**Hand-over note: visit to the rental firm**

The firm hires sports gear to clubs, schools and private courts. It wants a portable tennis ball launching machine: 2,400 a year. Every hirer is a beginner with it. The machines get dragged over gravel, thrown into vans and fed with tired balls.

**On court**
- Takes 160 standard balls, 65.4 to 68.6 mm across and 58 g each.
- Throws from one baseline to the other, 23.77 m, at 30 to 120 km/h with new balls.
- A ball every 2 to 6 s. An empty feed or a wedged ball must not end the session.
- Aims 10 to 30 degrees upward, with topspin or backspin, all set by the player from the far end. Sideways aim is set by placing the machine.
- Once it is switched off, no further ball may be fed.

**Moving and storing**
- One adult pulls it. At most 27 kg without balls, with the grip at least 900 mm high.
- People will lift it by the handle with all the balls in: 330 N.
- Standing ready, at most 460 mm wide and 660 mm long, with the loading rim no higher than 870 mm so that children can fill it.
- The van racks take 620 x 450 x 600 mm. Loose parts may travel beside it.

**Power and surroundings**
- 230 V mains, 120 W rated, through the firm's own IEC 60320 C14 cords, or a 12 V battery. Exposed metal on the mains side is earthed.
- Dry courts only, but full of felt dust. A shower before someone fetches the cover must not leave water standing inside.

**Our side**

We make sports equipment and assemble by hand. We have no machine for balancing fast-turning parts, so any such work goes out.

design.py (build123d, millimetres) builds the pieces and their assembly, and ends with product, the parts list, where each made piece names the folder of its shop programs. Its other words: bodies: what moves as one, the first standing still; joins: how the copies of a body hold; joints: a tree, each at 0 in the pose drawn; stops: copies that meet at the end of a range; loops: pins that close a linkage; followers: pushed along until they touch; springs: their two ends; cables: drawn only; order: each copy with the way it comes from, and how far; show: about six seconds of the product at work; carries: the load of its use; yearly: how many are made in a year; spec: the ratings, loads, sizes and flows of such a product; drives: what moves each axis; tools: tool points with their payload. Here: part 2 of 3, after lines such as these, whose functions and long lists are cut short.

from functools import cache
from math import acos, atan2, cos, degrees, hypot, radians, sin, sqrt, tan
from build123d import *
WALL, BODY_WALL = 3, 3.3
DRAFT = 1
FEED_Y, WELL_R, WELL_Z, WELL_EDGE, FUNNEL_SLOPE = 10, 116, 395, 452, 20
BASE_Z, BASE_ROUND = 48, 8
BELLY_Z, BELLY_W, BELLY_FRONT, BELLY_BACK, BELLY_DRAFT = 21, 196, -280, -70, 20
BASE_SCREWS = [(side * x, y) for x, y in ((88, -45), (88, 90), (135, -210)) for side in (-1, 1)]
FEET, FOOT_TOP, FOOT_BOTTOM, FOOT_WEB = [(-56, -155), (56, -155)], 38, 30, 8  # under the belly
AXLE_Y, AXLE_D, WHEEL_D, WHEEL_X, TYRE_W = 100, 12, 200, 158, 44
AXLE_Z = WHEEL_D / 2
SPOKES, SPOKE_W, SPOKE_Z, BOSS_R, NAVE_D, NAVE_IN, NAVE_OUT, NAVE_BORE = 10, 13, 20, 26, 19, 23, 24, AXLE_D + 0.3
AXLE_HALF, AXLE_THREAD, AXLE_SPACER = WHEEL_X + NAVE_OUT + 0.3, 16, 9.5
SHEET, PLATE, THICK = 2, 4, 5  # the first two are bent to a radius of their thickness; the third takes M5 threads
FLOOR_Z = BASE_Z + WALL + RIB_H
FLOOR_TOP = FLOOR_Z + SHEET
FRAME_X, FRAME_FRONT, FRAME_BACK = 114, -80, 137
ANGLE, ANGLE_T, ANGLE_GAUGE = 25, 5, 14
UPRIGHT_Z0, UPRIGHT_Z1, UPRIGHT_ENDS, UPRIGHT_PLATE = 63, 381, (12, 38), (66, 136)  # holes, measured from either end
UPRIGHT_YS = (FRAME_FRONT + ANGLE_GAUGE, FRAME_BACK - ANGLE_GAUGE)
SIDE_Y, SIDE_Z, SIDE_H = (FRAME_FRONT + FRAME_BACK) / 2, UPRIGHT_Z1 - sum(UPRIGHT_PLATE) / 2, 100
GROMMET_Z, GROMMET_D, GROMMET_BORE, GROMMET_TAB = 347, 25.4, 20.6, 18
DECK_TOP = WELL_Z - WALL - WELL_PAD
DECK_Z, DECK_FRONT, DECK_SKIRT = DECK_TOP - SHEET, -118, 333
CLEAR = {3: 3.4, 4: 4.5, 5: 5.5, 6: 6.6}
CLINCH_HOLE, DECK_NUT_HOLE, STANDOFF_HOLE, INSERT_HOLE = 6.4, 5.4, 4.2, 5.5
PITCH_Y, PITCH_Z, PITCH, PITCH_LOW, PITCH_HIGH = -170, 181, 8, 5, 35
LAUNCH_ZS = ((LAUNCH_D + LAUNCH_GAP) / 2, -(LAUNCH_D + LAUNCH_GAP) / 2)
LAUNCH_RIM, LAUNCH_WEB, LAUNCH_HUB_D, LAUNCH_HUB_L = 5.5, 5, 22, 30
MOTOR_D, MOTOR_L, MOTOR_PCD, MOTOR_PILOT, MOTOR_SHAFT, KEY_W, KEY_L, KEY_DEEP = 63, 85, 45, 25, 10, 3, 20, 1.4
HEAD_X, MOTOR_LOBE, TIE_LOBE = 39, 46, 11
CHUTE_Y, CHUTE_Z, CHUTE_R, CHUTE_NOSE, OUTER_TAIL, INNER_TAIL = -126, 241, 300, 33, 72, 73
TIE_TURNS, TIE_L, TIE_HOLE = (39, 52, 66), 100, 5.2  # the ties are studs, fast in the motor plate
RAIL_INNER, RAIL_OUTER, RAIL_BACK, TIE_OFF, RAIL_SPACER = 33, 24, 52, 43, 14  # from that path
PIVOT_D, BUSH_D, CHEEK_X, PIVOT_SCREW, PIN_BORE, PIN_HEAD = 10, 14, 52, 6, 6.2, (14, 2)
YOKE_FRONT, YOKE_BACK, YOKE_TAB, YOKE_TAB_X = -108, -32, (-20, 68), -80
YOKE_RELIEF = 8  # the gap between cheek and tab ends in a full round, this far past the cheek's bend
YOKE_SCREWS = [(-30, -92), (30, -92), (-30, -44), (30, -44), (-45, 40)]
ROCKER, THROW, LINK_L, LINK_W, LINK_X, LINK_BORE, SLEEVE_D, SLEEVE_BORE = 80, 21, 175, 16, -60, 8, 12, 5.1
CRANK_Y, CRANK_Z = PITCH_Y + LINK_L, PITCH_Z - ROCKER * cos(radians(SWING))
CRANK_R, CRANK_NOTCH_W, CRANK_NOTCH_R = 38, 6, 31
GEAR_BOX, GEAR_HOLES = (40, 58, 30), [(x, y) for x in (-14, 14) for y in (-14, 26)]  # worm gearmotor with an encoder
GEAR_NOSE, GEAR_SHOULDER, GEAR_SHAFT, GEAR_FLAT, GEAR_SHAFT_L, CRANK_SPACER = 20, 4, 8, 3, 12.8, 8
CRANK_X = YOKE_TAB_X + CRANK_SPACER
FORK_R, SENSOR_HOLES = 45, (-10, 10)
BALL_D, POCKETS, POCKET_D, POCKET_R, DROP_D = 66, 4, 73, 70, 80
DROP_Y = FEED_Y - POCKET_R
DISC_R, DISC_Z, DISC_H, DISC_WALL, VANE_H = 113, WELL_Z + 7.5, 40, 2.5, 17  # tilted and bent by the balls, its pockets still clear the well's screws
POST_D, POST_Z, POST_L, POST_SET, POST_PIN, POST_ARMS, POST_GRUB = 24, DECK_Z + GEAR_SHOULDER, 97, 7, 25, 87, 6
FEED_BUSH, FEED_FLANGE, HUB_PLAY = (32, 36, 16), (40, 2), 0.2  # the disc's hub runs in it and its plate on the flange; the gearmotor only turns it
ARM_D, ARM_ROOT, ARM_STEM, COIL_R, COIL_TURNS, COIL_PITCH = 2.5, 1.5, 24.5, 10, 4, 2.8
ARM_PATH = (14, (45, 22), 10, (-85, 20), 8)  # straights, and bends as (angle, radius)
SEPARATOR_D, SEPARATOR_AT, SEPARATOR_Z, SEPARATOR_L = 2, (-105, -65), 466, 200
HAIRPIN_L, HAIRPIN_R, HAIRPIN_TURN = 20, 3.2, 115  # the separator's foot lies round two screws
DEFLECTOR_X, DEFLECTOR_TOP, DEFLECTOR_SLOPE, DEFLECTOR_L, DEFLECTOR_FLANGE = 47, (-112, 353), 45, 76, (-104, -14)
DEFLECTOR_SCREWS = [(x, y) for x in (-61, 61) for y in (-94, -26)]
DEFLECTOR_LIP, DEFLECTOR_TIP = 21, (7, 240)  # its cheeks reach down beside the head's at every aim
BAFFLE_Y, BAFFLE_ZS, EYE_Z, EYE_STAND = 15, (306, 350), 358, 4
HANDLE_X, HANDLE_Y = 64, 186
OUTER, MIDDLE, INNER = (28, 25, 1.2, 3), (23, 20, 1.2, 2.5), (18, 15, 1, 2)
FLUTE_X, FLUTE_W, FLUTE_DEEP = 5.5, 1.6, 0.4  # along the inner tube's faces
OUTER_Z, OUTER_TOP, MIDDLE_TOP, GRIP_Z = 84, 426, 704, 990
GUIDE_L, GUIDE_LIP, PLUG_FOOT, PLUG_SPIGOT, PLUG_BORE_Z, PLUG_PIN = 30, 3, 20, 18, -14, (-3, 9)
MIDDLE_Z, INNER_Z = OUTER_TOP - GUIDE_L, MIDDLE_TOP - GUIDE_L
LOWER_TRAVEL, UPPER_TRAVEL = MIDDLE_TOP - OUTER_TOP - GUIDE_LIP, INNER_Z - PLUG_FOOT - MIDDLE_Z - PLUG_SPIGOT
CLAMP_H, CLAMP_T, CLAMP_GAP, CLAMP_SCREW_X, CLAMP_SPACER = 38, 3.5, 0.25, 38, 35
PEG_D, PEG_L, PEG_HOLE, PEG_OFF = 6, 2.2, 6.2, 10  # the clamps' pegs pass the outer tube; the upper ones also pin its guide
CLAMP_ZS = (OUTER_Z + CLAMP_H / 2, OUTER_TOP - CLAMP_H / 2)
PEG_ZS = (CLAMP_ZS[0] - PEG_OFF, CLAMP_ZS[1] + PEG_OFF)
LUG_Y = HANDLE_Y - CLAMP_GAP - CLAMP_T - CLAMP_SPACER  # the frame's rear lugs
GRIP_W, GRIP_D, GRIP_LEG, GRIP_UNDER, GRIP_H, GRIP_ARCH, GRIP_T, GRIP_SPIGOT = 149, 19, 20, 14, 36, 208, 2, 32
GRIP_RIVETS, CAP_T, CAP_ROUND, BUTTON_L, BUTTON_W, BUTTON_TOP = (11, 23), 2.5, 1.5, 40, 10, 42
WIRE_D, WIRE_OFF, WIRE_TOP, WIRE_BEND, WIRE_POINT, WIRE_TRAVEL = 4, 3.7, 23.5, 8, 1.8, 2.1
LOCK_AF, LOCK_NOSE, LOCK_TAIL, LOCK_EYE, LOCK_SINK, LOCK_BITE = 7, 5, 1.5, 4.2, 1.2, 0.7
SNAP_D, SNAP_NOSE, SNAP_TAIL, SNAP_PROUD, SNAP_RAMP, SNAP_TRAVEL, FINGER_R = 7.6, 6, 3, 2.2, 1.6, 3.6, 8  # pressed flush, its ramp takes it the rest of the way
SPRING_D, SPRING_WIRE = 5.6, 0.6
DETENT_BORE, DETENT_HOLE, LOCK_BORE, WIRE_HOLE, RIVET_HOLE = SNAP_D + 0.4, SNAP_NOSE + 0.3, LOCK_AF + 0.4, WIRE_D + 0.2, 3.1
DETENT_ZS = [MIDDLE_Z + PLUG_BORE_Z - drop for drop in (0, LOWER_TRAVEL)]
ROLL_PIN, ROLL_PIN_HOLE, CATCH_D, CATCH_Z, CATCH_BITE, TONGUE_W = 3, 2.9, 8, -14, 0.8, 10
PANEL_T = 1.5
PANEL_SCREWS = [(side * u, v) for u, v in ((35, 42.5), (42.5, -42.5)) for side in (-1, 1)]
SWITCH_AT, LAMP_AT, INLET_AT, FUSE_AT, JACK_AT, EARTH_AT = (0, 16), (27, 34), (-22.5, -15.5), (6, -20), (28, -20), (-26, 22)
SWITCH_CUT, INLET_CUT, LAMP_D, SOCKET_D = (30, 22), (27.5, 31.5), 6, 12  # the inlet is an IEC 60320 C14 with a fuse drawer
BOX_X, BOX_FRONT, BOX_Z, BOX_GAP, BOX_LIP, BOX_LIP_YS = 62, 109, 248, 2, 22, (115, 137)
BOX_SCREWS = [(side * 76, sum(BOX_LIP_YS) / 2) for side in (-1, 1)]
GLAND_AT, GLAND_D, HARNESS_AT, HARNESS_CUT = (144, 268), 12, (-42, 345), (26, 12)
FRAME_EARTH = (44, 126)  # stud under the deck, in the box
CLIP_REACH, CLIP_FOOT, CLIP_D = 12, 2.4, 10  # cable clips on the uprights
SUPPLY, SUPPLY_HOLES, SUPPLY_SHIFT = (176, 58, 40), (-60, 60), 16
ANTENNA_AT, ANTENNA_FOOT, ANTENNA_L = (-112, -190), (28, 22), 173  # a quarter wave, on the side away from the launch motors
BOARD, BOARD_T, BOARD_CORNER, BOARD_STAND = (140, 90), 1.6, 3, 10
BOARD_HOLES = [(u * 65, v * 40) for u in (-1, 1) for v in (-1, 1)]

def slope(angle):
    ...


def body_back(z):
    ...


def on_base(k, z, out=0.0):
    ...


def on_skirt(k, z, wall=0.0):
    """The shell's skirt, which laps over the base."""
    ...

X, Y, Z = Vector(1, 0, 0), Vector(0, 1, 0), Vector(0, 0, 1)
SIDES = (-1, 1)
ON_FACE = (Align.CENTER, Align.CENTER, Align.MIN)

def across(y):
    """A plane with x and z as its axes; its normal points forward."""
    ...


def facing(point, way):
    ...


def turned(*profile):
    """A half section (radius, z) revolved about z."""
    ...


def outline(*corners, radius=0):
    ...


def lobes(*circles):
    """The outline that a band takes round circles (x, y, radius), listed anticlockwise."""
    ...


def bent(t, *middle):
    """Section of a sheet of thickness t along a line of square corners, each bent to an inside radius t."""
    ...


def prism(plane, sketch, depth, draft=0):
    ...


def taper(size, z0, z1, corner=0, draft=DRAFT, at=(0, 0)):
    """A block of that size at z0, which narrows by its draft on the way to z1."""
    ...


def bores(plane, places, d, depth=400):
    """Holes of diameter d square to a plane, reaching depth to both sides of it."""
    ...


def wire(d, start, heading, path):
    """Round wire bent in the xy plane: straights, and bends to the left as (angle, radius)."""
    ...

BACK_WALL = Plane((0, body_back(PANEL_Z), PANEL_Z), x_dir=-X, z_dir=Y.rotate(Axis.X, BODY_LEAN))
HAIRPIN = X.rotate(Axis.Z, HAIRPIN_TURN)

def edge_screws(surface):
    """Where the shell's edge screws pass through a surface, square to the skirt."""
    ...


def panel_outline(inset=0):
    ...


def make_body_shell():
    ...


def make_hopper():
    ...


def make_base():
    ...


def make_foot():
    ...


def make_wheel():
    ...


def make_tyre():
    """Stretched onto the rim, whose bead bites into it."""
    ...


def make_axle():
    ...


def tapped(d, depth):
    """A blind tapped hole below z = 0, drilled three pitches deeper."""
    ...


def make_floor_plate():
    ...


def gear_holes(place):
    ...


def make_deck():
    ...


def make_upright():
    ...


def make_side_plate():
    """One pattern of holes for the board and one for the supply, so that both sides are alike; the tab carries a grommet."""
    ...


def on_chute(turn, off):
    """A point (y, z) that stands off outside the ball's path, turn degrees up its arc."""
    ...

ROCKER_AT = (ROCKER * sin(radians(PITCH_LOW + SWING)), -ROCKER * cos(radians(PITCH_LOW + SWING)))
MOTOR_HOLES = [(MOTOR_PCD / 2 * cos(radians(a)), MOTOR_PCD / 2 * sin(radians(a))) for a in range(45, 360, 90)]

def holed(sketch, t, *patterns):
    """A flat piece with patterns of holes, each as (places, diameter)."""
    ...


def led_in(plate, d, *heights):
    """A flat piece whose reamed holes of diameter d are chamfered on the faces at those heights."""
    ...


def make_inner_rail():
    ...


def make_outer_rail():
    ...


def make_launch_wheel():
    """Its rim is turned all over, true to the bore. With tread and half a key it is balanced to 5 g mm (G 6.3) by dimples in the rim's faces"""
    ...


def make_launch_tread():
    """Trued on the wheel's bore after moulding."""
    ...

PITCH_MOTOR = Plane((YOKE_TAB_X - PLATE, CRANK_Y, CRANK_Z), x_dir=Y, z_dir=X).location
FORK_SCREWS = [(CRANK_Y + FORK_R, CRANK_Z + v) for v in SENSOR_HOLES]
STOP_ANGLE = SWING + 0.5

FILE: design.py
def make_yoke():
    z, x = FLOOR_TOP + PLATE / 2, CHEEK_X + PLATE / 2
    root = FLOOR_TOP + 2 * PLATE + 4
    stop = lambda angle: (PITCH_Y + ROCKER * sin(radians(angle)), PITCH_Z - ROCKER * cos(radians(angle)))
    with BuildPart() as yoke:
        add(prism(across(YOKE_BACK), bent(PLATE, (-x, root + 10), (-x, z), (x, z), (x, root + 10)), YOKE_BACK - YOKE_FRONT))
        heel, pivot = [(YOKE_FRONT + 8, root + 10, 8), (YOKE_BACK - 8, root + 10, 8)], (PITCH_Y, PITCH_Z, 18)
        add(prism(Plane.YZ.offset(CHEEK_X), lobes(pivot, *heel), PLATE))
        add(prism(Plane.YZ.offset(-CHEEK_X - PLATE), lobes(pivot, (*stop(-STOP_ANGLE), 18), *heel), PLATE))
        add(prism(across(YOKE_TAB[1]), bent(PLATE, (YOKE_TAB_X - PLATE / 2, CRANK_Z + 36), (YOKE_TAB_X - PLATE / 2, z), (-25, z)), YOKE_TAB[1] - YOKE_TAB[0]))
        fillet(yoke.edges().filter_by(Axis.X).filter_by(lambda e: abs(e.center().Z - CRANK_Z - 36) < 0.1), 8)
        add(prism(Plane.XY.offset(FLOOR_TOP), outline((PLATE - CHEEK_X, YOKE_BACK), (30, YOKE_BACK), (-25, YOKE_TAB[1]), (PLATE - CHEEK_X, YOKE_TAB[1])), PLATE))
        with BuildSketch(Plane.XY.offset(FLOOR_TOP)), Locations((PLATE - CHEEK_X, (YOKE_BACK + YOKE_TAB[0]) / 2)):
            SlotOverall(2 * YOKE_RELIEF, YOKE_TAB[0] - YOKE_BACK)
        extrude(amount=PLATE, mode=Mode.SUBTRACT)
        with BuildSketch(Plane.YZ.offset(-CHEEK_X)):  # the ends of this slot are the hard stops
            with BuildLine(mode=Mode.PRIVATE):
                arc = ThreePointArc(stop(-STOP_ANGLE), stop(0), stop(STOP_ANGLE))
            SlotArc(arc, SLEEVE_D + 1)
        extrude(amount=-PLATE, mode=Mode.SUBTRACT)
        add([*bores(Plane.YZ, [pivot[:2]], BUSH_D), *bores(Plane.XY, YOKE_SCREWS, CLEAR[5]), *gear_holes(PITCH_MOTOR), *bores(Plane.YZ.offset(YOKE_TAB_X), FORK_SCREWS, 3, 5)], mode=Mode.SUBTRACT)
    return yoke.part


def flatted(d, flat):
    """A round with a flat toward -x."""
    with BuildSketch() as sketch:
        Circle(d / 2)
        split(bisect_by=Plane.YZ.offset(-flat))
    return sketch.sketch


def make_crank():
    """Its notch passes the optical fork and marks home; from there the gearmotor's encoder counts the aim."""
    with BuildSketch() as disc:
        Circle(CRANK_R)
        with Locations((CRANK_R, 0)):
            Rectangle(2 * (CRANK_R - CRANK_NOTCH_R), CRANK_NOTCH_W, mode=Mode.SUBTRACT)
        add(flatted(GEAR_SHAFT + 0.2, GEAR_FLAT + 0.1), mode=Mode.SUBTRACT)
    return holed(disc.sketch, THICK, ([(THROW, 0)], 5))


def make_link():
    return led_in(holed(lobes((0, 0, LINK_W / 2), (LINK_L, 0, LINK_W / 2)), PLATE, ([(0, 0), (LINK_L, 0)], LINK_BORE)), LINK_BORE, 0, PLATE)


JOURNAL = PLATE + 0.4
ROCKER_COLLAR, CRANK_COLLAR = -HEAD_X - THICK - LINK_X - JOURNAL / 2, LINK_X - JOURNAL / 2 - CRANK_X - THICK


def link_sleeve(collar):
    """Its screw clamps the washer on the journal's end, so the link turns free between washer and collar."""
    run = LINK_BORE / 2 - 0.04
    return turned((SLEEVE_BORE / 2, 0), (SLEEVE_D / 2, 0), (SLEEVE_D / 2, collar), (run, collar), (run, collar + JOURNAL - 0.3), (run - 0.3, collar + JOURNAL), (SLEEVE_BORE / 2, collar + JOURNAL))


def make_rocker_sleeve():
    return link_sleeve(ROCKER_COLLAR)


def make_crank_sleeve():
    return link_sleeve(CRANK_COLLAR)


# ---- Feeder
HUB_BOTTOM, HUB_TOP = POST_Z + POST_PIN - DISC_Z - 5, POST_Z + POST_ARMS - ARM_D / 2 - 0.5 - DISC_Z
DISC_UNDER = DISC_H - DISC_WALL


def make_feed_disc():
    r, lean, hub, bore = POCKET_D / 2, DISC_H * slope(DRAFT), (FEED_BUSH[0] - HUB_PLAY) / 2, POST_D / 2 + 0.1
    with BuildPart() as disc:
        add(turned((0, DISC_UNDER), (DISC_R, DISC_UNDER), (DISC_R, DISC_H), (0, DISC_H)))
        add(turned((0, HUB_BOTTOM), (hub - 0.28, HUB_BOTTOM), (hub, DISC_UNDER), (hub - 0.7, HUB_TOP), (0, HUB_TOP)))
        with BuildPart(mode=Mode.PRIVATE) as vane:
            add(taper((DISC_R - hub, 2.4), DISC_UNDER + 1, DISC_H + VANE_H, at=((DISC_R + hub) / 2 - 2, 0)))
            split(bisect_by=Plane((DISC_R - 2, 0, DISC_H + 5), z_dir=-Z.rotate(Axis.Y, 12)))
        with PolarLocations(0, POCKETS, start_angle=45):
            add(vane.part)
        with PolarLocations(POCKET_R, POCKETS):
            add(turned((0, 0), (r + DISC_WALL, 0), (r + DISC_WALL + lean, DISC_H - 9), (r + DISC_WALL + 2.6, DISC_UNDER), (0, DISC_UNDER)))
            add(turned((0, 0), (r, 0), (r + lean, DISC_H - 8), (r + 3.5, DISC_H), (0, DISC_H)), mode=Mode.SUBTRACT)
        add(turned((0, HUB_BOTTOM), (bore + 0.28, HUB_BOTTOM), (bore, DISC_UNDER), (bore + 0.35, HUB_TOP), (0, HUB_TOP)), mode=Mode.SUBTRACT)
        add(Rot(0, 0, 45) * taper((2 * hub + 4, 4.5), HUB_BOTTOM, HUB_BOTTOM + 7.5), mode=Mode.SUBTRACT)
    return disc.part


POST_BORE = GEAR_SHAFT_L + 2


def make_feed_post():
    r, bore = POST_D / 2, GEAR_SHAFT / 2 + 0.01
    with BuildPart() as post:
        add(turned((bore, 0.5), (bore + 0.5, 0), (r - 0.5, 0), (r, 0.5), (r, POST_L - 1), (r - 1, POST_L), (0, POST_L), (0, POST_BORE + 2 + 0.6 * 3.9), (3.9, POST_BORE + 2), (3.9, POST_BORE), (bore, POST_BORE)))
        add(bores(Plane.YZ.offset(-r), [(0, POST_SET)], 5, r), mode=Mode.SUBTRACT)
        add([*bores(Plane.YZ, [(0, POST_PIN)], 4), *bores(Plane.YZ, [(0, POST_ARMS)], ARM_D + 0.1)], mode=Mode.SUBTRACT)
        add(bores(Plane.XY.offset(POST_L), [(side * POST_GRUB, 0) for side in SIDES], 4, POST_L - POST_ARMS), mode=Mode.SUBTRACT)
    return post.part


def make_divider_arm():
    end, rise, thick = ARM_ROOT + ARM_STEM, COIL_TURNS * COIL_PITCH, ARM_D + 0.1
    with BuildPart() as arm:
        add(wire(ARM_D, (ARM_ROOT, 0, 0), X, (ARM_STEM,)))
        add(Pos(end, COIL_R, -thick / 2) * make_ring(2 * COIL_R - thick, 2 * COIL_R + thick, rise + thick))
        add(Pos(end, 0, rise) * wire(ARM_D, (0, 0, 0), X, ARM_PATH))
    return arm.part


SEPARATOR_PATH = (HAIRPIN_L, (180, HAIRPIN_R), HAIRPIN_L, (180 - HAIRPIN_TURN, HAIRPIN_R), SEPARATOR_L)
SEPARATOR_START = HAIRPIN.cross(Z) * HAIRPIN_R


def make_separator():
    return wire(SEPARATOR_D, SEPARATOR_START, HAIRPIN, SEPARATOR_PATH)


EYE_SCREWS = [(DROP_Y + u, EYE_Z) for u in SENSOR_HOLES]


def make_deflector():
    """A sloping web that turns the falling ball back, a baffle that drops it into the chute, and two cheeks."""
    x, lip = DEFLECTOR_X + SHEET / 2, DECK_Z - SHEET / 2
    down = Y.rotate(Axis.X, -DEFLECTOR_SLOPE)
    web = Plane((0, *DEFLECTOR_TOP), x_dir=-X, z_dir=down)
    root = lambda along, up: tuple(web.from_local_coords((0, up, along)))[1:]
    with BuildPart() as part:
        add(prism(web, bent(SHEET, (-x, 10), (-x, -SHEET / 2), (x, -SHEET / 2), (x, 10)), DEFLECTOR_L))
        cheek = outline(root(0, 6), root(DEFLECTOR_L, 6), DEFLECTOR_TIP, (BAFFLE_Y - 8, BAFFLE_ZS[0]), (BAFFLE_Y - 8, BAFFLE_ZS[1]), (DEFLECTOR_FLANGE[1], lip - 8), (DEFLECTOR_FLANGE[0], lip - 8))
        for side in SIDES:
            add(prism(Plane.YZ.offset(side * x - SHEET / 2), cheek, SHEET))
            add(prism(across(DEFLECTOR_FLANGE[1]), bent(SHEET, (side * x, lip - 8), (side * x, lip), (side * (x + DEFLECTOR_LIP), lip)), DEFLECTOR_FLANGE[1] - DEFLECTOR_FLANGE[0]))
        add(prism(Plane.XY.offset(BAFFLE_ZS[0]), bent(SHEET, (x, BAFFLE_Y - 8), (x, BAFFLE_Y + SHEET / 2), (14 - x, BAFFLE_Y + SHEET / 2)), BAFFLE_ZS[1] - BAFFLE_ZS[0]))
        add(bores(Plane.XY.offset(lip), DEFLECTOR_SCREWS, CLEAR[4], 3), mode=Mode.SUBTRACT)
        add([*bores(Plane.YZ.offset(x), EYE_SCREWS, STANDOFF_HOLE, 3), *bores(Plane.YZ.offset(x), [(DROP_Y, EYE_Z)], 9, 3)], mode=Mode.SUBTRACT)
    return part.part


# ---- Handle: each piece is drawn with +x toward the wall that its pin or button passes
def bore_of(tube):
    return tube[0] - 2 * tube[2], tube[1] - 2 * tube[2]


def tube_holes():
    """For each tube: holes through one side (z, d), holes through front and back (x, z, d), and the heights of the holes for its guide's catches."""
    return {OUTER: ([(z - OUTER_Z, DETENT_HOLE) for z in DETENT_ZS], [(0, z - OUTER_Z, PEG_HOLE) for z in PEG_ZS], []),
            MIDDLE: ([(INNER_Z + PLUG_BORE_Z - MIDDLE_Z - drop, LOCK_NOSE + 0.4) for drop in (0, UPPER_TRAVEL / 2, UPPER_TRAVEL)], [(-PLUG_PIN[0], PLUG_PIN[1], ROLL_PIN)], [TUBE_L[MIDDLE] + CATCH_Z]),
            INNER: ([], [(*PLUG_PIN, ROLL_PIN), *((0, GRIP_Z - INNER_Z - drop, RIVET_HOLE) for drop in GRIP_RIVETS)], [])}


TUBE_L = {OUTER: OUTER_TOP - OUTER_Z, MIDDLE: MIDDLE_TOP - MIDDLE_Z, INNER: GRIP_Z - INNER_Z}


def tube_section(tube):
    with BuildSketch() as section:
        RectangleRounded(tube[0], tube[1], tube[3])
        RectangleRounded(*bore_of(tube), tube[3] - tube[2], mode=Mode.SUBTRACT)
        if tube == INNER:
            with GridLocations(2 * FLUTE_X, tube[1], 2, 2):
                Rectangle(FLUTE_W, 2 * FLUTE_DEEP, mode=Mode.SUBTRACT)
    return section.sketch


def handle_tube(tube):
    stops, through, catches = tube_holes()[tube]
    with BuildPart() as part:
        with BuildSketch():
            add(tube_section(tube))
        extrude(amount=TUBE_L[tube])
        add([*(bores(Plane.YZ.offset(tube[0] / 2), [(0, z)], d, 4)[0] for z, d in stops), *(bores(Plane.XZ, [(x, z)], d)[0] for x, z, d in through),
             *bores(Plane.YZ, [(0, z) for z in catches], CATCH_D + 0.1)], mode=Mode.SUBTRACT)
    return part.part


@cache
def make_outer_tube():
    return handle_tube(OUTER)


@cache
def make_middle_tube():
    return handle_tube(MIDDLE)


@cache
def make_inner_tube():
    return handle_tube(INNER)


def guide(tube, slider):
    """Lies in the top of a tube; the next tube slides in it with 0.2 of play, and its plug stops against it."""
    w, d = bore_of(tube)
    with BuildPart() as part:
        add(taper((w - 0.04, d - 0.04), 0, -GUIDE_L, tube[3] - tube[2], 0.55))
        add(taper((tube[0] + 1, tube[1] + 1), 0, GUIDE_LIP, tube[3] + 0.5, 2))
        add(taper((slider[0] + 0.2, slider[1] + 0.2), GUIDE_LIP, -GUIDE_L, slider[3] - 0.6, -0.55), mode=Mode.SUBTRACT)
    return part.part


GUIDE_PEG = (0, PEG_ZS[1] - OUTER_TOP)


@cache
def make_outer_guide():
    """The upper clamp's pegs pin it in its tube."""
    with BuildPart() as part:
        add(guide(OUTER, MIDDLE))
        add(bores(Plane.XZ, [GUIDE_PEG], PEG_HOLE), mode=Mode.SUBTRACT)
    return part.part


@cache
def make_middle_guide():
    """Two slit tongues snap into the empty tube; the inner tube then stands behind them and locks them there."""
    side = bore_of(MIDDLE)[0] / 2
    with BuildPart() as part:
        add(guide(MIDDLE, INNER))
        with BuildPart(mode=Mode.PRIVATE) as catch:
            with BuildSketch(Plane.YZ.offset(side - 0.6)), Locations((0, CATCH_Z)):
                Circle(CATCH_D / 2)
            extrude(amount=0.6 + CATCH_BITE)
            split(bisect_by=Plane((side + CATCH_BITE, 0, CATCH_Z), z_dir=-X.rotate(Axis.Y, 16)))
        with PolarLocations(0, 2):
            add(catch.part)
        add([taper((MIDDLE[0] + 2, 0.8), -1, -GUIDE_L - 1, draft=-0.55, at=(0, way * (TONGUE_W / 2 + 0.7))) for way in SIDES], mode=Mode.SUBTRACT)
    return part.part


def plug_floor(around):
    return -bore_of(around)[0] / 2 + 2.5


def plug(tube, around, bore, stop=None):
    """Pinned in the foot of a tube; it slides in the tube around, and holds a spring with a hexagon pin, or with a round button that ends on a stop."""
    (w, d), (spigot_w, spigot_d) = (v - 0.3 for v in bore_of(around)), (v - 0.15 for v in bore_of(tube))
    waist, low, high = bore / 2 + 2, 2.5 - PLUG_FOOT, PLUG_BORE_Z + bore / 2 + 1
    side = [(d / 2, -PLUG_FOOT), (d / 2, low), (waist, low), (waist, high), (d / 2, high), (d / 2, 0), (spigot_d / 2, 0), (spigot_d / 2, PLUG_SPIGOT)]
    hollow = [(d / 2 - 2.2, high + 2), (d / 2 - 2.2, -2.2), (spigot_d / 2 - 2.2, -2.2), (spigot_d / 2 - 2.2, PLUG_SPIGOT - 2)]
    both = lambda points: outline(*points, *((-a, b) for a, b in points[::-1]))
    with BuildPart() as part:
        with BuildSketch(Plane.YZ):
            add(both(side))
        extrude(amount=w / 2, both=True, taper=0.55)
        with BuildPart(mode=Mode.INTERSECT):
            for size, z0, z1, corner in (((w, d + 0.2), -PLUG_FOOT - 1, 0, around[3] - around[2] + 0.2), ((spigot_w, spigot_d + 0.2), 0, PLUG_SPIGOT + 1, tube[3] - tube[2] + 0.2)):
                with BuildSketch(Plane.XY.offset(z0)) as section:
                    Rectangle(*size)
                    chamfer(section.vertices(), corner)
                extrude(amount=z1 - z0)
        add(prism(Plane.YZ.offset(2.2 - spigot_w / 2), offset(both(hollow), -0.2, kind=Kind.INTERSECTION, mode=Mode.PRIVATE), w, -0.55), mode=Mode.SUBTRACT)
        for size, end in [(bore, stop), (SPRING_D + 0.8, plug_floor(around))] if stop else [(bore, plug_floor(around))]:
            for x in (w / 2, end):
                r = size / 2 - (w / 2 - x) * slope(0.55)
                with BuildSketch(Plane.YZ.offset(x)), Locations((0, PLUG_BORE_Z)):
                    Circle(r) if stop else RegularPolygon(r, 6, major_radius=False)
            loft(ruled=True, mode=Mode.SUBTRACT)
    return part.part


SNAP_STOP = SNAP_TAIL - SNAP_TRAVEL


@cache
def make_detent_plug():
    with BuildPart() as part:
        add(plug(MIDDLE, OUTER, DETENT_BORE, SNAP_STOP))
        add(bores(Plane.XZ, [PLUG_PIN], ROLL_PIN_HOLE), mode=Mode.SUBTRACT)
    return part.part


@cache
def make_lock_plug():
    with BuildPart() as part:
        add(plug(INNER, MIDDLE, LOCK_BORE))
        add([*bores(Plane.XZ, [PLUG_PIN], ROLL_PIN_HOLE), *bores(Plane.XY, [(WIRE_OFF, 0)], WIRE_HOLE)], mode=Mode.SUBTRACT)
    return part.part


LOCK_SHOULDER = bore_of(MIDDLE)[0] / 2
LOCK_EYE_X = WIRE_OFF + LOCK_EYE / 2 + LOCK_SINK - LOCK_BITE
LOCK_SPRING, DETENT_SPRING = LOCK_TAIL - plug_floor(MIDDLE), SNAP_TAIL - plug_floor(OUTER)


@cache
def make_snap_button():
    """Its straight nose stands through the outer tube's whole wall, and its shoulder keeps it in."""
    body, nose, shoulder_z, tip = SNAP_D / 2, SNAP_NOSE / 2, bore_of(OUTER)[0] / 2, OUTER[0] / 2 + SNAP_PROUD
    return turned((0, SNAP_TAIL), (body, SNAP_TAIL), (body, shoulder_z), (nose, shoulder_z), (nose, tip - SNAP_RAMP), (nose - SNAP_RAMP, tip), (0, tip))


@cache
def make_lock_pin():
    """The release wire's point enters the countersunk cross hole off centre, and so draws the pin back; the hexagon keeps that hole upright."""
    nose = MIDDLE[0] / 2
    with BuildPart() as pin:
        with BuildSketch(Plane.XY.offset(LOCK_TAIL)):
            RegularPolygon(LOCK_AF / 2, 6, major_radius=False)
        extrude(amount=LOCK_SHOULDER - LOCK_TAIL)
        add(turned((0, LOCK_SHOULDER), (LOCK_NOSE / 2, LOCK_SHOULDER), (LOCK_NOSE / 2, nose - 0.2), (LOCK_NOSE / 2 - 0.2, nose), (0, nose)))
        with Locations(*(facing((0, side * LOCK_AF / 2, LOCK_EYE_X), Y * side) for side in SIDES)):
            CounterSinkHole(LOCK_EYE / 2, LOCK_EYE / 2 + LOCK_SINK, counter_sink_angle=90)
    return pin.part


def make_lock_spring():
    return make_ring(SPRING_D - 2 * SPRING_WIRE, SPRING_D, LOCK_SPRING)


def make_detent_spring():
    return make_ring(SPRING_D - 2 * SPRING_WIRE, SPRING_D, DETENT_SPRING)


WIRE_X = HANDLE_X - WIRE_OFF
WIRE_LEG = GRIP_Z + WIRE_TOP - WIRE_BEND - (INNER_Z + PLUG_BORE_Z + LOCK_AF / 2) + LOCK_BITE - (WIRE_D / 2 - WIRE_POINT)
WIRE_PATH = (WIRE_LEG, (90, WIRE_BEND), 2 * (WIRE_X - WIRE_BEND), (90, WIRE_BEND), WIRE_LEG)
WIRE_START = (WIRE_X, -WIRE_LEG - WIRE_BEND, 0)


def make_release_wire():
    with BuildPart() as part:
        add(wire(WIRE_D, WIRE_START, Y, WIRE_PATH))
        chamfer(part.edges().filter_by(GeomType.CIRCLE).group_by(Axis.Y)[0], WIRE_POINT)
    return part.part


def arch(top, radius=GRIP_ARCH):
    """All that lies under an arch across the grip."""
    return Solid.make_cylinder(radius, 200, Plane((0, -100, top - radius), z_dir=Y))


GRIP_FLOOR = WIRE_TOP - WIRE_D / 2 - WIRE_TRAVEL  # the wire's stop


def grip_body(wall):
    """The grip up to its cap: outside, or inside with a wall."""
    less = 2 * wall + 2 * GRIP_H * slope(DRAFT)
    span = HANDLE_X - GRIP_LEG / 2 + wall
    w, d = bore_of(INNER)
    with BuildPart() as part:
        add(taper((GRIP_W - less, GRIP_D - less), wall, GRIP_H + 5, 3.5 - wall, -DRAFT))
        with BuildSketch(across(20)) as opening:
            with BuildLine():
                corner = GRIP_UNDER + wall
                Polyline((-span + corner * slope(2), corner), (-span, -1), (span, -1), (span - corner * slope(2), corner))
                ThreePointArc((span - corner * slope(2), corner), (0, GRIP_FLOOR - GRIP_T + wall), (-span + corner * slope(2), corner))
            make_face()
            fillet(opening.vertices().group_by(Axis.Y)[-1], 3 + wall)
        extrude(amount=40, mode=Mode.SUBTRACT)
        for side in SIDES:
            thin = 0.8 * wall
            add(taper((w - 0.1 - 2 * thin, d - 0.1 - 3 * thin), wall, -GRIP_SPIGOT, 1.4 - thin / 4, 0.55, (side * HANDLE_X, 0)))
    return part.part


GRIP_RIVET_PLACES = [(side * HANDLE_X, -drop) for side in SIDES for drop in GRIP_RIVETS]


def make_grip():
    with BuildPart() as grip:
        add(grip_body(0))
        add(arch(GRIP_H), mode=Mode.INTERSECT)
        add(grip_body(GRIP_T), mode=Mode.SUBTRACT)
        add(bores(Plane.XZ, GRIP_RIVET_PLACES, RIVET_HOLE), mode=Mode.SUBTRACT)
    return grip.part


BUTTON_Z = WIRE_TOP + WIRE_D / 2


def make_grip_cap():
    """Welded on the grip by ultrasound; its collar guides the button and stops its flange."""
    low = GRIP_H - 15
    with BuildPart() as cap:
        add(taper((GRIP_W - 0.5, GRIP_D - 0.4), low, GRIP_H + CAP_T + 1, 4, 0))
        add(arch(GRIP_H + CAP_T, GRIP_ARCH + CAP_T), mode=Mode.INTERSECT)
        fillet(cap.faces().filter_by(GeomType.CYLINDER).sort_by(SortBy.AREA)[-1].edges(), CAP_ROUND)
        add(arch(GRIP_H), mode=Mode.SUBTRACT)
        add(taper((BUTTON_L + 4.4, BUTTON_W + 4.4), GRIP_H + 0.5, BUTTON_Z + 2, 5))
        add(taper((BUTTON_L + 0.4, BUTTON_W + 0.4), BUTTON_Z + 2, GRIP_H + 5, 3.2, -0.55), mode=Mode.SUBTRACT)
    return cap.part


def make_button():
    with BuildPart() as button:
        add(taper((BUTTON_L, BUTTON_W), BUTTON_Z + 2, BUTTON_TOP, 3, 0.6))
        fillet(button.edges().group_by(Axis.Z)[-1], 1.5)
        add(taper((BUTTON_L + 4, BUTTON_W + 3), BUTTON_Z, BUTTON_Z + 2, 4))
        add(taper((BUTTON_L - 3.6, BUTTON_W - 3.6), BUTTON_Z, BUTTON_TOP - 2, 1.5), mode=Mode.SUBTRACT)
    return button.part


def finger_notches():
    """In a clamp's ends, over the snap buttons of the packed handle."""
    return [bores(Plane.YZ.offset(side * (HANDLE_X + OUTER[0] / 2 + 2)), [(CLAMP_ZS[0] - DETENT_ZS[1], 0)], 2 * FINGER_R, 4)[0] for side in SIDES]


def make_handle_clamp():
    """Half of a split clamp for both tubes; z is the way from the split."""
    w, deep = OUTER[0] / 2, OUTER[1] / 2
    lean = deep * slope(DRAFT)
    side = [(HANDLE_X - w - CLAMP_T - lean, CLAMP_GAP + CLAMP_T), (HANDLE_X - w - CLAMP_T + lean, deep + CLAMP_T), (HANDLE_X + w + CLAMP_T - lean, deep + CLAMP_T), (HANDLE_X + w + CLAMP_T + lean, CLAMP_GAP),
            (HANDLE_X + w + lean, CLAMP_GAP), (HANDLE_X + w, deep), (HANDLE_X - w, deep), (HANDLE_X - w - lean, CLAMP_GAP)]
    with BuildPart() as clamp:
        with BuildSketch(Plane.XZ) as section:
            add(outline(*side, *((-a, b) for a, b in side[::-1])))
            corners = section.vertices().group_by(Axis.Y)
            fillet(corners[-1], OUTER[3] + 2)
            fillet(corners[-2], OUTER[3] - 0.5)
            fillet(corners[1], 2)
        extrude(amount=CLAMP_H / 2, both=True)
        add(taper((200, CLAMP_H), CLAMP_GAP, deep + CLAMP_T + 1), mode=Mode.INTERSECT)
        add([Solid.make_cone(PEG_D / 2 - 0.05, PEG_D / 2, PEG_L + 0.1, Plane((side * HANDLE_X, PEG_OFF, deep - PEG_L))) for side in SIDES])
        add([*bores(Plane.XY, [(side * CLAMP_SCREW_X, 0) for side in SIDES], CLEAR[5]), *bores(Plane.XY, [(0, 0)], CLEAR[4]), *finger_notches()], mode=Mode.SUBTRACT)
    return clamp.part


# ---- Power panel, its box and the board
def make_power_panel():
    with BuildSketch() as shape:
        add(panel_outline())
        for at, size in ((SWITCH_AT, SWITCH_CUT), (INLET_AT, INLET_CUT)):
            with Locations(at):
                Rectangle(size[0] + 0.3, size[1] + 0.3, mode=Mode.SUBTRACT)
    return holed(shape.sketch, PANEL_T, (PANEL_SCREWS, CLEAR[4]), ([FUSE_AT, JACK_AT], SOCKET_D + 0.3), ([LAMP_AT], LAMP_D + 0.3), ([EARTH_AT], 4))


def make_mains_box():
    """A front, two sides and a bottom; the deck is its top, and the shell with the panel its back."""
    t = PANEL_T
    x, y, lip, low, high = BOX_X - t / 2, BOX_FRONT + t / 2, DECK_Z - t / 2, BOX_Z + 2 * t + 0.5, DECK_Z - 2 * t - 0.5
    back = lambda z: round(body_back(z) - BODY_WALL - BOX_GAP)
    with BuildPart() as box:
        add(prism(Plane.XY.offset(low), bent(t, (-x, y + 5), (-x, y), (x, y), (x, y + 5)), high - low))
        add(prism(Plane.YZ.offset(low - BOX_Z - BOX_X), bent(t, (y, low + 5), (y, BOX_Z + t / 2), (back(BOX_Z), BOX_Z + t / 2)), 2 * (BOX_X + BOX_Z - low)))
        for side in SIDES:
            add(prism(Plane.YZ.offset(side * x - t / 2), outline((y + 5, low), (back(low), low), (back(high), high), (y + 5, high)), t))
            add(prism(across(BOX_LIP_YS[1]), bent(t, (side * x, high), (side * x, lip), (side * (BOX_X + BOX_LIP), lip)), BOX_LIP_YS[1] - BOX_LIP_YS[0]))
        with BuildSketch(across(y)), Locations(HARNESS_AT):
            Rectangle(HARNESS_CUT[0] + 0.3, HARNESS_CUT[1] + 0.3)
        extrude(amount=t, both=True, mode=Mode.SUBTRACT)
        add([*bores(Plane.XY.offset(lip), BOX_SCREWS, CLEAR[4], t), *bores(Plane.YZ.offset(-x), [GLAND_AT], GLAND_D + 0.3, t)], mode=Mode.SUBTRACT)
    return box.part


def make_main_board():
    with BuildSketch() as shape:
        RectangleRounded(*BOARD, BOARD_CORNER)
    return holed(shape.sketch, BOARD_T, (BOARD_HOLES, 3.2))


# ---- Bought parts
COARSE = {3: 0.5, 4: 0.7, 5: 0.8, 6: 1, 8: 1.25}
HEADS = {"button": {4: (7.6, 2.2), 5: (9.5, 2.75), 6: (10.5, 3.3)}, "pan": {3: (5.6, 2.4), 3.5: (6.6, 2.9), 4: (8, 3.1), 5: (9.5, 3.7)}, "cap": {5: (8.5, 5), 6: (10, 6)}}


@cache
def make_screw(kind, d, length):
    across_head, high = HEADS[kind][d]
    r, (rim, top) = across_head / 2, {"button": (0.15, 0.42), "pan": (0.45, 0.6), "cap": (0.9, 0.9)}[kind]
    with BuildPart() as screw:
        add(turned((0, -length), (0.38 * d, -length), (d / 2, 0.12 * d - length), (d / 2, 0), (r, 0), (r, rim * high), (r * (top + 2.2) / 3.2, high * (rim + 1.4) / 2.4), (r * top, high), (0, high)))
        with BuildSketch(Plane.XY.offset(high)):
            if kind == "pan":
                Rectangle(0.95 * d, 0.22 * d)
                Rectangle(0.22 * d, 0.95 * d)
            else:
                RegularPolygon((0.8 if kind == "cap" else 0.6) * d / 2, 6, major_radius=False)
        extrude(amount=-0.55 * high, mode=Mode.SUBTRACT)
    return screw.part


def make_set_screw(d, length):
    with BuildPart() as screw:
        add(make_rod(d, length))
        with BuildSketch():
            RegularPolygon(d / 4, 6, major_radius=False)
        extrude(amount=-3, mode=Mode.SUBTRACT)
    return screw.part


def make_ring(bore, outside, high):
    return turned((bore / 2, 0), (outside / 2, 0), (outside / 2, high), (bore / 2, high))

def make_nut(d, flats, high, collar=0):
    with BuildPart() as nut:
        with BuildSketch():
            RegularPolygon(flats / 2, 6, major_radius=False)
        extrude(amount=high)
        Cylinder(0.46 * flats, high + collar, align=ON_FACE)
        Hole(d / 2)
    return nut.part


def make_flanged_nut(d, shank, sunk, flange, high):
    """Clinch nut or flanged insert: the flange stands on z = 0, the shank sits in the hole below."""
    return turned((d / 2, -sunk), (shank / 2, -sunk), (shank / 2, 0), (flange / 2, 0), (flange / 2, high), (d / 2, high))


def make_grommet():
    """Its flange stands on z = 0, and its barb catches behind the sheet."""
    r, bore = GROMMET_D / 2, GROMMET_BORE / 2
    return turned((bore, -8), (r - 0.5, -8), (r + 0.7, -SHEET), (r, -SHEET), (r, 0), (r + 2, 0), (r + 2, 1), (r + 1, 2), (bore + 1, 2), (bore, 1))


def make_cable_clip(d):
    """A loop for cables along y, on a foot for one screw."""
    r = d / 2 + CLIP_FOOT / 2
    with BuildPart() as clip:
        with BuildSketch(Plane.XZ):
            add(outline((-6, 0), (CLIP_REACH, 0), (CLIP_REACH, CLIP_FOOT), (-6, CLIP_FOOT)))
            with Locations((CLIP_REACH, r)):
                Circle(r)
                Circle(d / 2, mode=Mode.SUBTRACT)
        extrude(amount=6, both=True)
        add(bores(Plane.XY, [(0, 0)], 5.2), mode=Mode.SUBTRACT)
    return clip.part


def make_rivet():
    grip = INNER[1]
    head = [(1.5, 0), (2.6, 0), (2.2, 0.9), (1.2, 1.6), (0, 1.8)]
    return turned(*head, *((r, -grip - z) for r, z in head[::-1]))


def make_rod(d, length):
    return turned((0, -length), (0.38 * d, -length), (d / 2, 0.12 * d - length), (d / 2, 0), (0, 0))


def make_cup_washer():
    return turned((3.2, 0), (15, 0), (15, 2), (14.3, 2.7), (13.2, 2.7), (12.5, 1.5), (3.2, 1.5))


SPACER_STUD, SPACER_THREAD = 8, 12


def make_handle_spacer():
    """A hexagon standoff with a stud below and a tapped hole above."""
    with BuildPart() as spacer:
        with BuildSketch():
            RegularPolygon(4, 6, major_radius=False)
        extrude(amount=CLAMP_SPACER)
        add(make_rod(5, SPACER_STUD))
        add(Pos(0, 0, CLAMP_SPACER) * tapped(5, SPACER_THREAD), mode=Mode.SUBTRACT)
    return spacer.part


def make_feed_bush():
    """Its flange stands on z = 0."""
    (bore, seat, length), (flange, thick) = FEED_BUSH, FEED_FLANGE
    return turned((bore / 2, thick - length), (seat / 2 - 0.5, thick - length), (seat / 2 + 0.04, thick - length + 1), (seat / 2 + 0.04, 0), (flange / 2, 0), (flange / 2, thick), (bore / 2 + 0.5, thick), (bore / 2, thick - 0.5))


def make_ball(d):
    with BuildPart() as ball:
        Sphere(d / 2)
    return ball.part


MOTOR_SEAT, ARMATURE = HEAD_X + THICK - LAUNCH_HUB_L / 2, (40, 50)


def make_launch_motor():
    """The can, with its brush cap and its lead's grommet at the back; the shaft leaves along +z."""
    r = MOTOR_D / 2
    with BuildPart() as can:
        add(turned((ARMATURE[0] / 2 + 0.5, -ARMATURE[1] - 12.5), (ARMATURE[0] / 2 + 0.5, -11.5), (7.05, -11.5), (7.05, 3), (MOTOR_PILOT / 2, 3), (MOTOR_PILOT / 2, 0), (r - 1, 0), (r, -1), (r, 9 - MOTOR_L), (r - 1, 9 - MOTOR_L), (r - 1, 8 - MOTOR_L), (r, 8 - MOTOR_L),
                   (r, 2 - MOTOR_L), (r - 2, -MOTOR_L), (12, -MOTOR_L), (11, -MOTOR_L - 3), (0, -MOTOR_L - 3), (0, -ARMATURE[1] - 12.5)))
        add(bores(Plane.XY, MOTOR_HOLES, 5, 9), mode=Mode.SUBTRACT)
        with Locations((-20, 0, -MOTOR_L - 2)):
            Box(8, 16, 6)
    return can.part


def make_launch_shaft():
    r, end = MOTOR_SHAFT / 2 - 0.005, MOTOR_SEAT + LAUNCH_HUB_L - 1
    with BuildPart() as shaft:
        add(turned((0, -ARMATURE[1] - 12), (ARMATURE[0] / 2, -ARMATURE[1] - 12), (ARMATURE[0] / 2, -12), (7, -12), (7, MOTOR_SEAT), (r, MOTOR_SEAT), (r, end - 0.5), (r - 0.5, end), (4, end), (4, end + 13.5), (3.4, end + 14), (0, end + 14)))
        add(Pos(0, 0, MOTOR_SEAT + LAUNCH_HUB_L / 2) * make_key(), mode=Mode.SUBTRACT)
    return shaft.part


def make_key():
    with BuildPart() as key:
        with BuildSketch(Plane.YZ.offset(MOTOR_SHAFT / 2 - 1.8)):
            SlotOverall(KEY_L, KEY_W, rotation=90)
        extrude(amount=KEY_W)
    return key.part


GEAR_CAN, ENCODER_L = (29, 57), 12


def make_gearmotor():
    """The gear case and the can, whose end cap holds the encoder."""
    (w, length, t), r, seam = GEAR_BOX, GEAR_CAN[0] / 2, GEAR_CAN[1] - ENCODER_L
    with BuildPart() as case:
        with BuildSketch(), Locations((0, length / 2 - GEAR_NOSE)):
            RectangleRounded(w, length, 5)
        extrude(amount=-t)
        with Locations(facing((0, length - GEAR_NOSE, -t / 2), Y)):
            add(turned((0, 0), (r, 0), (r, seam - 1), (r - 1, seam - 1), (r - 1, seam), (r, seam), (r, GEAR_CAN[1] - 1), (r - 1, GEAR_CAN[1]), (0, GEAR_CAN[1])))
        add([*bores(Plane.XY, GEAR_HOLES, 4, 8), *bores(Plane.XY, [(0, 0)], 10.1, 20)], mode=Mode.SUBTRACT)
    return case.part


def make_gear_shaft():
    with BuildPart() as shaft:
        add(turned((0, -20), (5, -20), (5, GEAR_SHOULDER), (0, GEAR_SHOULDER)))
        add(prism(Plane.XY.offset(GEAR_SHOULDER), flatted(GEAR_SHAFT, GEAR_FLAT), GEAR_SHAFT_L))
        add(bores(Plane.XY.offset(GEAR_SHOULDER + GEAR_SHAFT_L), [(0, 0)], 4, 10), mode=Mode.SUBTRACT)
    return shaft.part


def sensor_foot():
    return holed(lobes(*((0, v, 4) for v in SENSOR_HOLES)), 3, ([(0, v) for v in SENSOR_HOLES], 3.2))


def make_optical_fork():
    reach, middle = FORK_R - CRANK_NOTCH_R - 0.5, CRANK_SPACER + THICK / 2
    with BuildPart() as fork:
        add(sensor_foot())
        add(prism(across(4), outline((4, 0), (4, middle + 10), (-reach, middle + 10), (-reach, middle + 5), (-4, middle + 5), (-4, middle - 5), (-reach, middle - 5), (-reach, 0)), 8))
    return fork.part


def make_ball_sensor():
    with BuildPart() as sensor:
        add(sensor_foot())
        Box(18, 11, 22, align=ON_FACE)
    return sensor.part


SUPPLY_NOSE = 8


def make_supply():
    """A potted, ribbed case; the mains lead leaves its -x end and the 12 V lead its +x end."""
    length, w, high = SUPPLY
    with BuildPart() as supply:
        Box(length, w, high, align=ON_FACE)
        fillet(supply.edges().filter_by(Axis.X).group_by(Axis.Z)[-1], 4)
        with Locations((0, 0, high)), GridLocations(0, 7, 1, 7):
            Box(length, 3, 3, mode=Mode.SUBTRACT)
        with Locations((0, 0, high / 2)):
            Cylinder(6, length + 2 * SUPPLY_NOSE, rotation=(0, 90, 0))
        add(bores(Plane.XY, [(u, 0) for u in SUPPLY_HOLES], 3, 5), mode=Mode.SUBTRACT)
    return supply.part


def make_gland():
    with BuildPart() as gland:
        add(turned((3.3, -8), (6, -8), (6, 5.5), (8.4, 5.5), (8.4, 16), (8, 17), (6, 22), (3.3, 22)))
        add(make_nut(GLAND_D, 15, 3.5))
    return gland.part


def make_antenna():
    r, high = ANTENNA_FOOT[0] / 2, ANTENNA_FOOT[1]
    return turned((0, 0), (r, 0), (r, 7), (5, high - 6), (3, high), (0.8, high), (0.8, ANTENNA_L - 8), (2, ANTENNA_L - 8), (2, ANTENNA_L), (0, ANTENNA_L))


def snap_in(cut, deep):
    """A fitting's bezel and body, with two barbs that catch behind the panel."""
    with BuildPart() as part:
        add(taper((cut[0] + 4, cut[1] + 3.5), 0, 2.5, 2, 10))
        add(taper(cut, 0, -deep, 1, 0))
        for side in SIDES:
            add(prism(across(4), outline((side * cut[0] / 2, -PANEL_T), (side * (cut[0] / 2 + 0.6), -PANEL_T), (side * cut[0] / 2, -PANEL_T - 6)), 8))
    return part.part


SWITCH_DEEP, INLET_DEEP, SOCKET_DEEP, LAMP_DEEP, TAB_L = 20, 16, 22, 14, 8
INLET_MOUTH, MAINS_PLUG, HARNESS_DEEP, HARNESS_PLUG = 5, (27, 26, 16), 18, (22, 8, 14)


def make_switch():
    with BuildPart() as switch:
        add(snap_in(SWITCH_CUT, SWITCH_DEEP))
        add(prism(across(9), outline((-13, 2), (13, 2), (13, 7), (0, 4.5), (-13, 7)), 18))
        with Locations((0, 0, -SWITCH_DEEP - TAB_L / 2)), GridLocations(10, 11, 3, 2):
            Box(0.8, 6.3, TAB_L)
    return switch.part


def inlet_pins(less=0):
    with BuildPart() as pins:
        with Locations(*((u, INLET_MOUTH + v, -INLET_DEEP - TAB_L) for u, v in ((-7, -2), (7, -2), (0, 2)))):
            Box(2 - less, 4, INLET_DEEP + TAB_L - 2, align=ON_FACE)
    return pins.part


def make_inlet():
    """The mouth with its three pins, the fuse's drawer under it, and a second earth tab on top."""
    with BuildPart() as inlet:
        add(snap_in(INLET_CUT, INLET_DEEP))
        add(prism(Plane((0, INLET_MOUTH, 3)), outline((-12, -8), (12, -8), (12, 3), (7, 8), (-7, 8), (-12, 3)), -17), mode=Mode.SUBTRACT)
        add(inlet_pins())
        add(taper((24, 8), 2.5, 3.5, 1, 10, (0, -10)))
        with Locations((-8, INLET_CUT[1] / 2 - 1, -INLET_DEEP - TAB_L / 2)):
            Box(4.8, 0.8, TAB_L)
    return inlet.part


def make_mains_plug():
    """It covers the inlet's tabs, and grips the sheath of the supply's lead."""
    with BuildPart() as cover:
        add(taper(MAINS_PLUG[:2], -INLET_DEEP, -INLET_DEEP - MAINS_PLUG[2], 2, 2, (0, -1)))
        add(inlet_pins(0.04), mode=Mode.SUBTRACT)
    return cover.part


def harness_nose(more=0):
    """Keyed by one cut corner."""
    w, h = (v / 2 + more for v in HARNESS_PLUG[:2])
    return outline((-w, -h), (w, -h), (w, h - 3), (w - 3, h), (-w, h))


def make_harness_socket():
    with BuildPart() as socket:
        add(snap_in(HARNESS_CUT, HARNESS_DEEP))
        add(prism(Plane.XY.offset(3), harness_nose(), -13), mode=Mode.SUBTRACT)
    return socket.part


def make_harness_plug():
    with BuildPart() as part:
        add(prism(Plane.XY.offset(2.5), harness_nose(0.02), -12))
        add(taper(HARNESS_CUT, 2.5, HARNESS_PLUG[2], 1.5))
    return part.part


def make_socket(cap):
    """A fuse holder with its cap, or a DC socket with its mouth; both have an M12 x 1 bush."""
    r = SOCKET_D / 2
    face = [(5.5, 2), (5.5, 8), (0, 8)] if cap else [(4, 2), (4, -8), (1.2, -8), (1.2, 0), (0, 0)]
    return turned((0, -SOCKET_DEEP), (r - 1, -SOCKET_DEEP), (r - 1, -10), (r, -10), (r, 0), (7.5, 0), (7.5, 2), *face)


def make_lamp():
    return turned((0, -LAMP_DEEP), (LAMP_D / 2, -LAMP_DEEP), (LAMP_D / 2, -PANEL_T - 4), (LAMP_D / 2 + 0.45, -PANEL_T), (LAMP_D / 2, -PANEL_T), (LAMP_D / 2, 0), (4, 0), (4, 1), (2.2, 1.5), (1.6, 3), (0, 3.5))


def make_stud():
    return turned((0, 0), (2, 0), (2, 11.5), (1.5, 12), (0, 12))


# ---- Places
def beside(x, y=0, z=0):
    """For flat pieces that stand along the machine: their x runs back, their y up."""
    return Plane((x, y, z), x_dir=Y, z_dir=X).location


HEAD = Pos(0, PITCH_Y, PITCH_Z) * Rot(-PITCH, 0, 0)
MOTORS = [HEAD * Plane((HEAD_X + THICK, 0, z), x_dir=-Y, z_dir=-X).location for z in LAUNCH_ZS]
LAUNCHERS = [motor * Pos(0, 0, HEAD_X + THICK) for motor in MOTORS]
PIVOTS = [Plane((side * HEAD_X, PITCH_Y, PITCH_Z), x_dir=-Z, z_dir=X * side).location for side in SIDES]
RAIL_XS = [-HEAD_X + RAIL_SPACER + i * (RAIL_SPACER + SHEET) for i in range(4)]
NEXT_BALL = HEAD * Pos(0, *on_chute(CHUTE_NOSE + 4, RAIL_OUTER - sqrt(BALL_D ** 2 / 4 - RAIL_XS[-1] ** 2)))
ROCKER_PIN = (HEAD * Pos(LINK_X, *ROCKER_AT)).position
TO_ROCKER = ROCKER_PIN - Vector(LINK_X, CRANK_Y, CRANK_Z)
CRANK_ANGLE = degrees(atan2(TO_ROCKER.Z, TO_ROCKER.Y) - acos((TO_ROCKER.length ** 2 + THROW ** 2 - LINK_L ** 2) / (2 * TO_ROCKER.length * THROW)))
CRANK = beside(CRANK_X, CRANK_Y, CRANK_Z) * Rot(0, 0, CRANK_ANGLE)
CRANK_PIN = (CRANK * Pos(THROW, 0, LINK_X - CRANK_X)).position
LINK = Plane(ROCKER_PIN - X * PLATE / 2, x_dir=CRANK_PIN - ROCKER_PIN, z_dir=X).location
ROCKER_SLEEVE, CRANK_SLEEVE = HEAD * facing((-HEAD_X - THICK, *ROCKER_AT), -X), CRANK * Pos(THROW, 0, THICK)
SLEEVE_ENDS = [ROCKER_SLEEVE * Pos(0, 0, ROCKER_COLLAR + JOURNAL), CRANK_SLEEVE * Pos(0, 0, CRANK_COLLAR + JOURNAL)]
FORK = beside(YOKE_TAB_X, CRANK_Y + FORK_R, CRANK_Z)
EYE = Plane((DEFLECTOR_X + EYE_STAND, DROP_Y, EYE_Z), x_dir=-Z, z_dir=X).location
POST = Pos(0, FEED_Y, POST_Z) * Rot(0, 0, 90)
UPRIGHTS = [Location((sx * FRAME_X, y, (UPRIGHT_Z0 + UPRIGHT_Z1) / 2), turn)
            for sx, y, turn in ((-1, FRAME_FRONT, (0, 0, 0)), (-1, FRAME_BACK, (180, 0, 0)), (1, FRAME_FRONT, (0, 180, 0)), (1, FRAME_BACK, (0, 0, 180)))]
SIDE_PLATES = [Plane((side * FRAME_X, SIDE_Y, SIDE_Z), x_dir=Y * side, z_dir=X * side).location for side in SIDES]
SUPPLY_PLATE, BOARD_PLATE = SIDE_PLATES[0] * Pos(SUPPLY_SHIFT, 0), SIDE_PLATES[1]
GLAND = Plane((-BOX_X, *GLAND_AT), x_dir=Z, z_dir=-X).location
HARNESS = Plane((HARNESS_AT[0], BOX_FRONT + PANEL_T, HARNESS_AT[1]), x_dir=-X, z_dir=Y).location
ANTENNA = Pos(*ANTENNA_AT, FLOOR_TOP)
GROMMETS = [facing((side * (FRAME_X + SHEET), SIDE_Y, GROMMET_Z), X * side) for side in SIDES]
CLIPS = [Plane((x, y, UPRIGHT_Z0 + UPRIGHT_PLATE[1]), x_dir=-Y, z_dir=X).location for x, y in zip((FRAME_X, ANGLE_T - FRAME_X), UPRIGHT_YS)]
LUGS = [(side * CLAMP_SCREW_X, z) for z in CLAMP_ZS for side in SIDES]
HUBS = [facing((side * WHEEL_X, AXLE_Y, AXLE_Z), X * side) for side in SIDES]
LEGS = [Pos(-HANDLE_X, HANDLE_Y), Pos(HANDLE_X, HANDLE_Y) * Rot(0, 0, 180)]
LEGS_OUT = [leg * Rot(0, 0, 180) for leg in LEGS]
LOCKS, DETENTS = ([leg * beside(0, 0, z + PLUG_BORE_Z) for leg in both] for both, z in ((LEGS, INNER_Z), (LEGS_OUT, MIDDLE_Z)))
GRIP = Pos(0, HANDLE_Y, GRIP_Z)
PANEL = BACK_WALL.location
ON_PANEL, FLIP = PANEL * Pos(0, 0, PANEL_T), Rot(180, 0, 0)
SKIRT_PLANES, BASE_PLANES = list(edge_screws(on_skirt)), list(edge_screws(on_base))
EARTHS = [ON_PANEL * Pos(*EARTH_AT) * FLIP, Pos(*FRAME_EARTH, DECK_TOP) * FLIP]
EARTH_TAGS = [EARTHS[0] * Pos(0, 0, PANEL_T), EARTHS[1] * Pos(0, 0, SHEET)]


HEAP = (
    (64, -119, 537), (-49, -143, 561), (16, -159, 569), (-31, -193, 602), (38, -203, 614), (-33, -239, 652), (165, 49, 698), (151, 115, 704), (-59, 132, 708), (109, -227, 715),
    (-92, -83, 718), (7, 132, 719), (-122, -209, 720), (-27, 74, 722), (-109, 40, 723), (-31, -211, 724), (65, -280, 725), (-165, 86, 726), (-168, -40, 727), (-92, -150, 727),
    (7, -52, 728), (157, -112, 729), (168, -46, 730), (72, 132, 737), (34, -222, 739), (47, -104, 739), (105, -69, 741), (-117, 130, 742), (9, -160, 742), (-7, 14, 743),
    (-56, -33, 744), (-34, -102, 746), (-29, -274, 749), (33, 79, 751), (101, -140, 754), (151, 14, 754), (-152, -158, 757), (173, 79, 758), (-160, 18, 760), (87, 34, 761),
    (58, -27, 763), (141, -194, 764), (-85, -241, 766), (133, 132, 766), (-77, 83, 767), (-116, -48, 769), (-169, -92, 770), (-32, 132, 774), (107, -261, 774), (-59, -181, 777),
    (-82, 17, 780), (53, -318, 780), (-13, -329, 784), (-75, -304, 787), (-9, -35, 791), (165, -137, 791), (151, -39, 795), (-76, -118, 796), (43, 127, 798), (4, -195, 799),
    (-3, -128, 800), (121, 75, 801), (68, -174, 802), (61, -107, 804), (38, 26, 808), (89, -48, 819),
)


def make_ball_load():
    with BuildPart() as load:
        with Locations(*HEAP):
            Sphere(BALL_D / 2)
    return load.part


if __name__ == "__main__":
    button_4x6, button_4x8, button_5x8, pan_3x6 = make_screw("button", 4, 6), make_screw("button", 4, 8), make_screw("button", 5, 8), make_screw("pan", 3, 6)
    button_4x10, button_5x12, button_6x12 = make_screw("button", 4, 10), make_screw("button", 5, 12), make_screw("button", 6, 12)
    pan_4x8, pan_4x10, pan_4x12, pan_5x12, pan_5x16, pan_5x20 = (make_screw("pan", d, length) for d, length in ((4, 8), (4, 10), (4, 12), (5, 12), (5, 16), (5, 20)))
    tapping, tie_screw, supply_screw = make_screw("pan", 3.5, 13), make_rod(5, TIE_L), make_screw("pan", 3, 5)
    clinch_nut, insert = make_flanged_nut(5, CLINCH_HOLE, 0.9, 8.7, 2), make_flanged_nut(4, INSERT_HOLE + 0.1, 2.8, 9, 2)
    deck_nut, grommet, tag = make_flanged_nut(4, DECK_NUT_HOLE, 0.9, 7.9, 2), make_grommet(), make_ring(4.3, 9, 0.8)
    washer_4, washer_5, washer_8 = make_ring(4.3, 12, 1), make_ring(5.3, 10, 1), make_ring(8.4, 16, 1.6)
    foot, wheel, tyre, upright, side_plate = make_foot(), make_wheel(), make_tyre(), make_upright(), make_side_plate()
    motor, shaft, launch_wheel, tread, key = make_launch_motor(), make_launch_shaft(), make_launch_wheel(), make_launch_tread(), make_key()
    inner_rail, outer_rail, rail_spacer = make_inner_rail(), make_outer_rail(), make_ring(5.2, 9, RAIL_SPACER)
    gearmotor, gear_shaft, clamp, rivet, arm = make_gearmotor(), make_gear_shaft(), make_handle_clamp(), make_rivet(), make_divider_arm()
    assembly = Compound(children=[
        make_base(),  # Base-1
        make_body_shell(),  # Body shell-1
        make_hopper(),  # Hopper-1
        *[plane.location * pan_4x10 for plane in SKIRT_PLANES],  # Edge screw
        *[plane.offset(-WALL - 0.08).location * FLIP * insert for plane in BASE_PLANES],  # Insert
        *[Pos(x, y) * foot for x, y in FEET],  # Foot
        *[Pos(x, y, z) * washer_5 for z in (BELLY_Z - FOOT_WEB - 1, BELLY_Z + WALL) for x, y in FEET],  # Foot washer
        *[Pos(x, y, BELLY_Z - FOOT_WEB - 1) * FLIP * pan_5x20 for x, y in FEET],  # Foot screw
        *[Pos(x, y, BELLY_Z + WALL + 1) * make_nut(5, 8, 4.7, 1.5) for x, y in FEET],  # Foot nut
        *[Pos(x, y, BASE_Z) * FLIP * pan_5x12 for x, y in BASE_SCREWS],  # Base screw
        facing((0, AXLE_Y, AXLE_Z), X) * make_axle(),  # Axle-1
        *[hub * wheel for hub in HUBS],  # Wheel
        *[hub * tyre for hub in HUBS],  # Tyre
        *[hub * Pos(0, 0, -NAVE_IN - 0.2 - AXLE_SPACER) * make_ring(AXLE_D + 0.2, 20, AXLE_SPACER) for hub in HUBS],  # Axle spacer
        *[hub * Pos(0, 0, AXLE_HALF - WHEEL_X) * make_cup_washer() for hub in HUBS],  # Wheel washer
        *[hub * Pos(0, 0, AXLE_HALF - WHEEL_X + 1.5) * button_6x12 for hub in HUBS],  # Wheel screw
        make_floor_plate(),  # Floor plate-1
        *[Pos(x, y, FLOOR_TOP) * clinch_nut for x, y in BASE_SCREWS],  # Clinch nut
        *[Pos(x, y, FLOOR_Z) * FLIP * clinch_nut for x, y in YOKE_SCREWS],  # Clinch nut
        *[facing((x, LUG_Y - SHEET, z), -Y) * clinch_nut for x, z in LUGS],  # Clinch nut
        *[place * upright for place in UPRIGHTS],  # Upright
        make_deck(),  # Deck-1
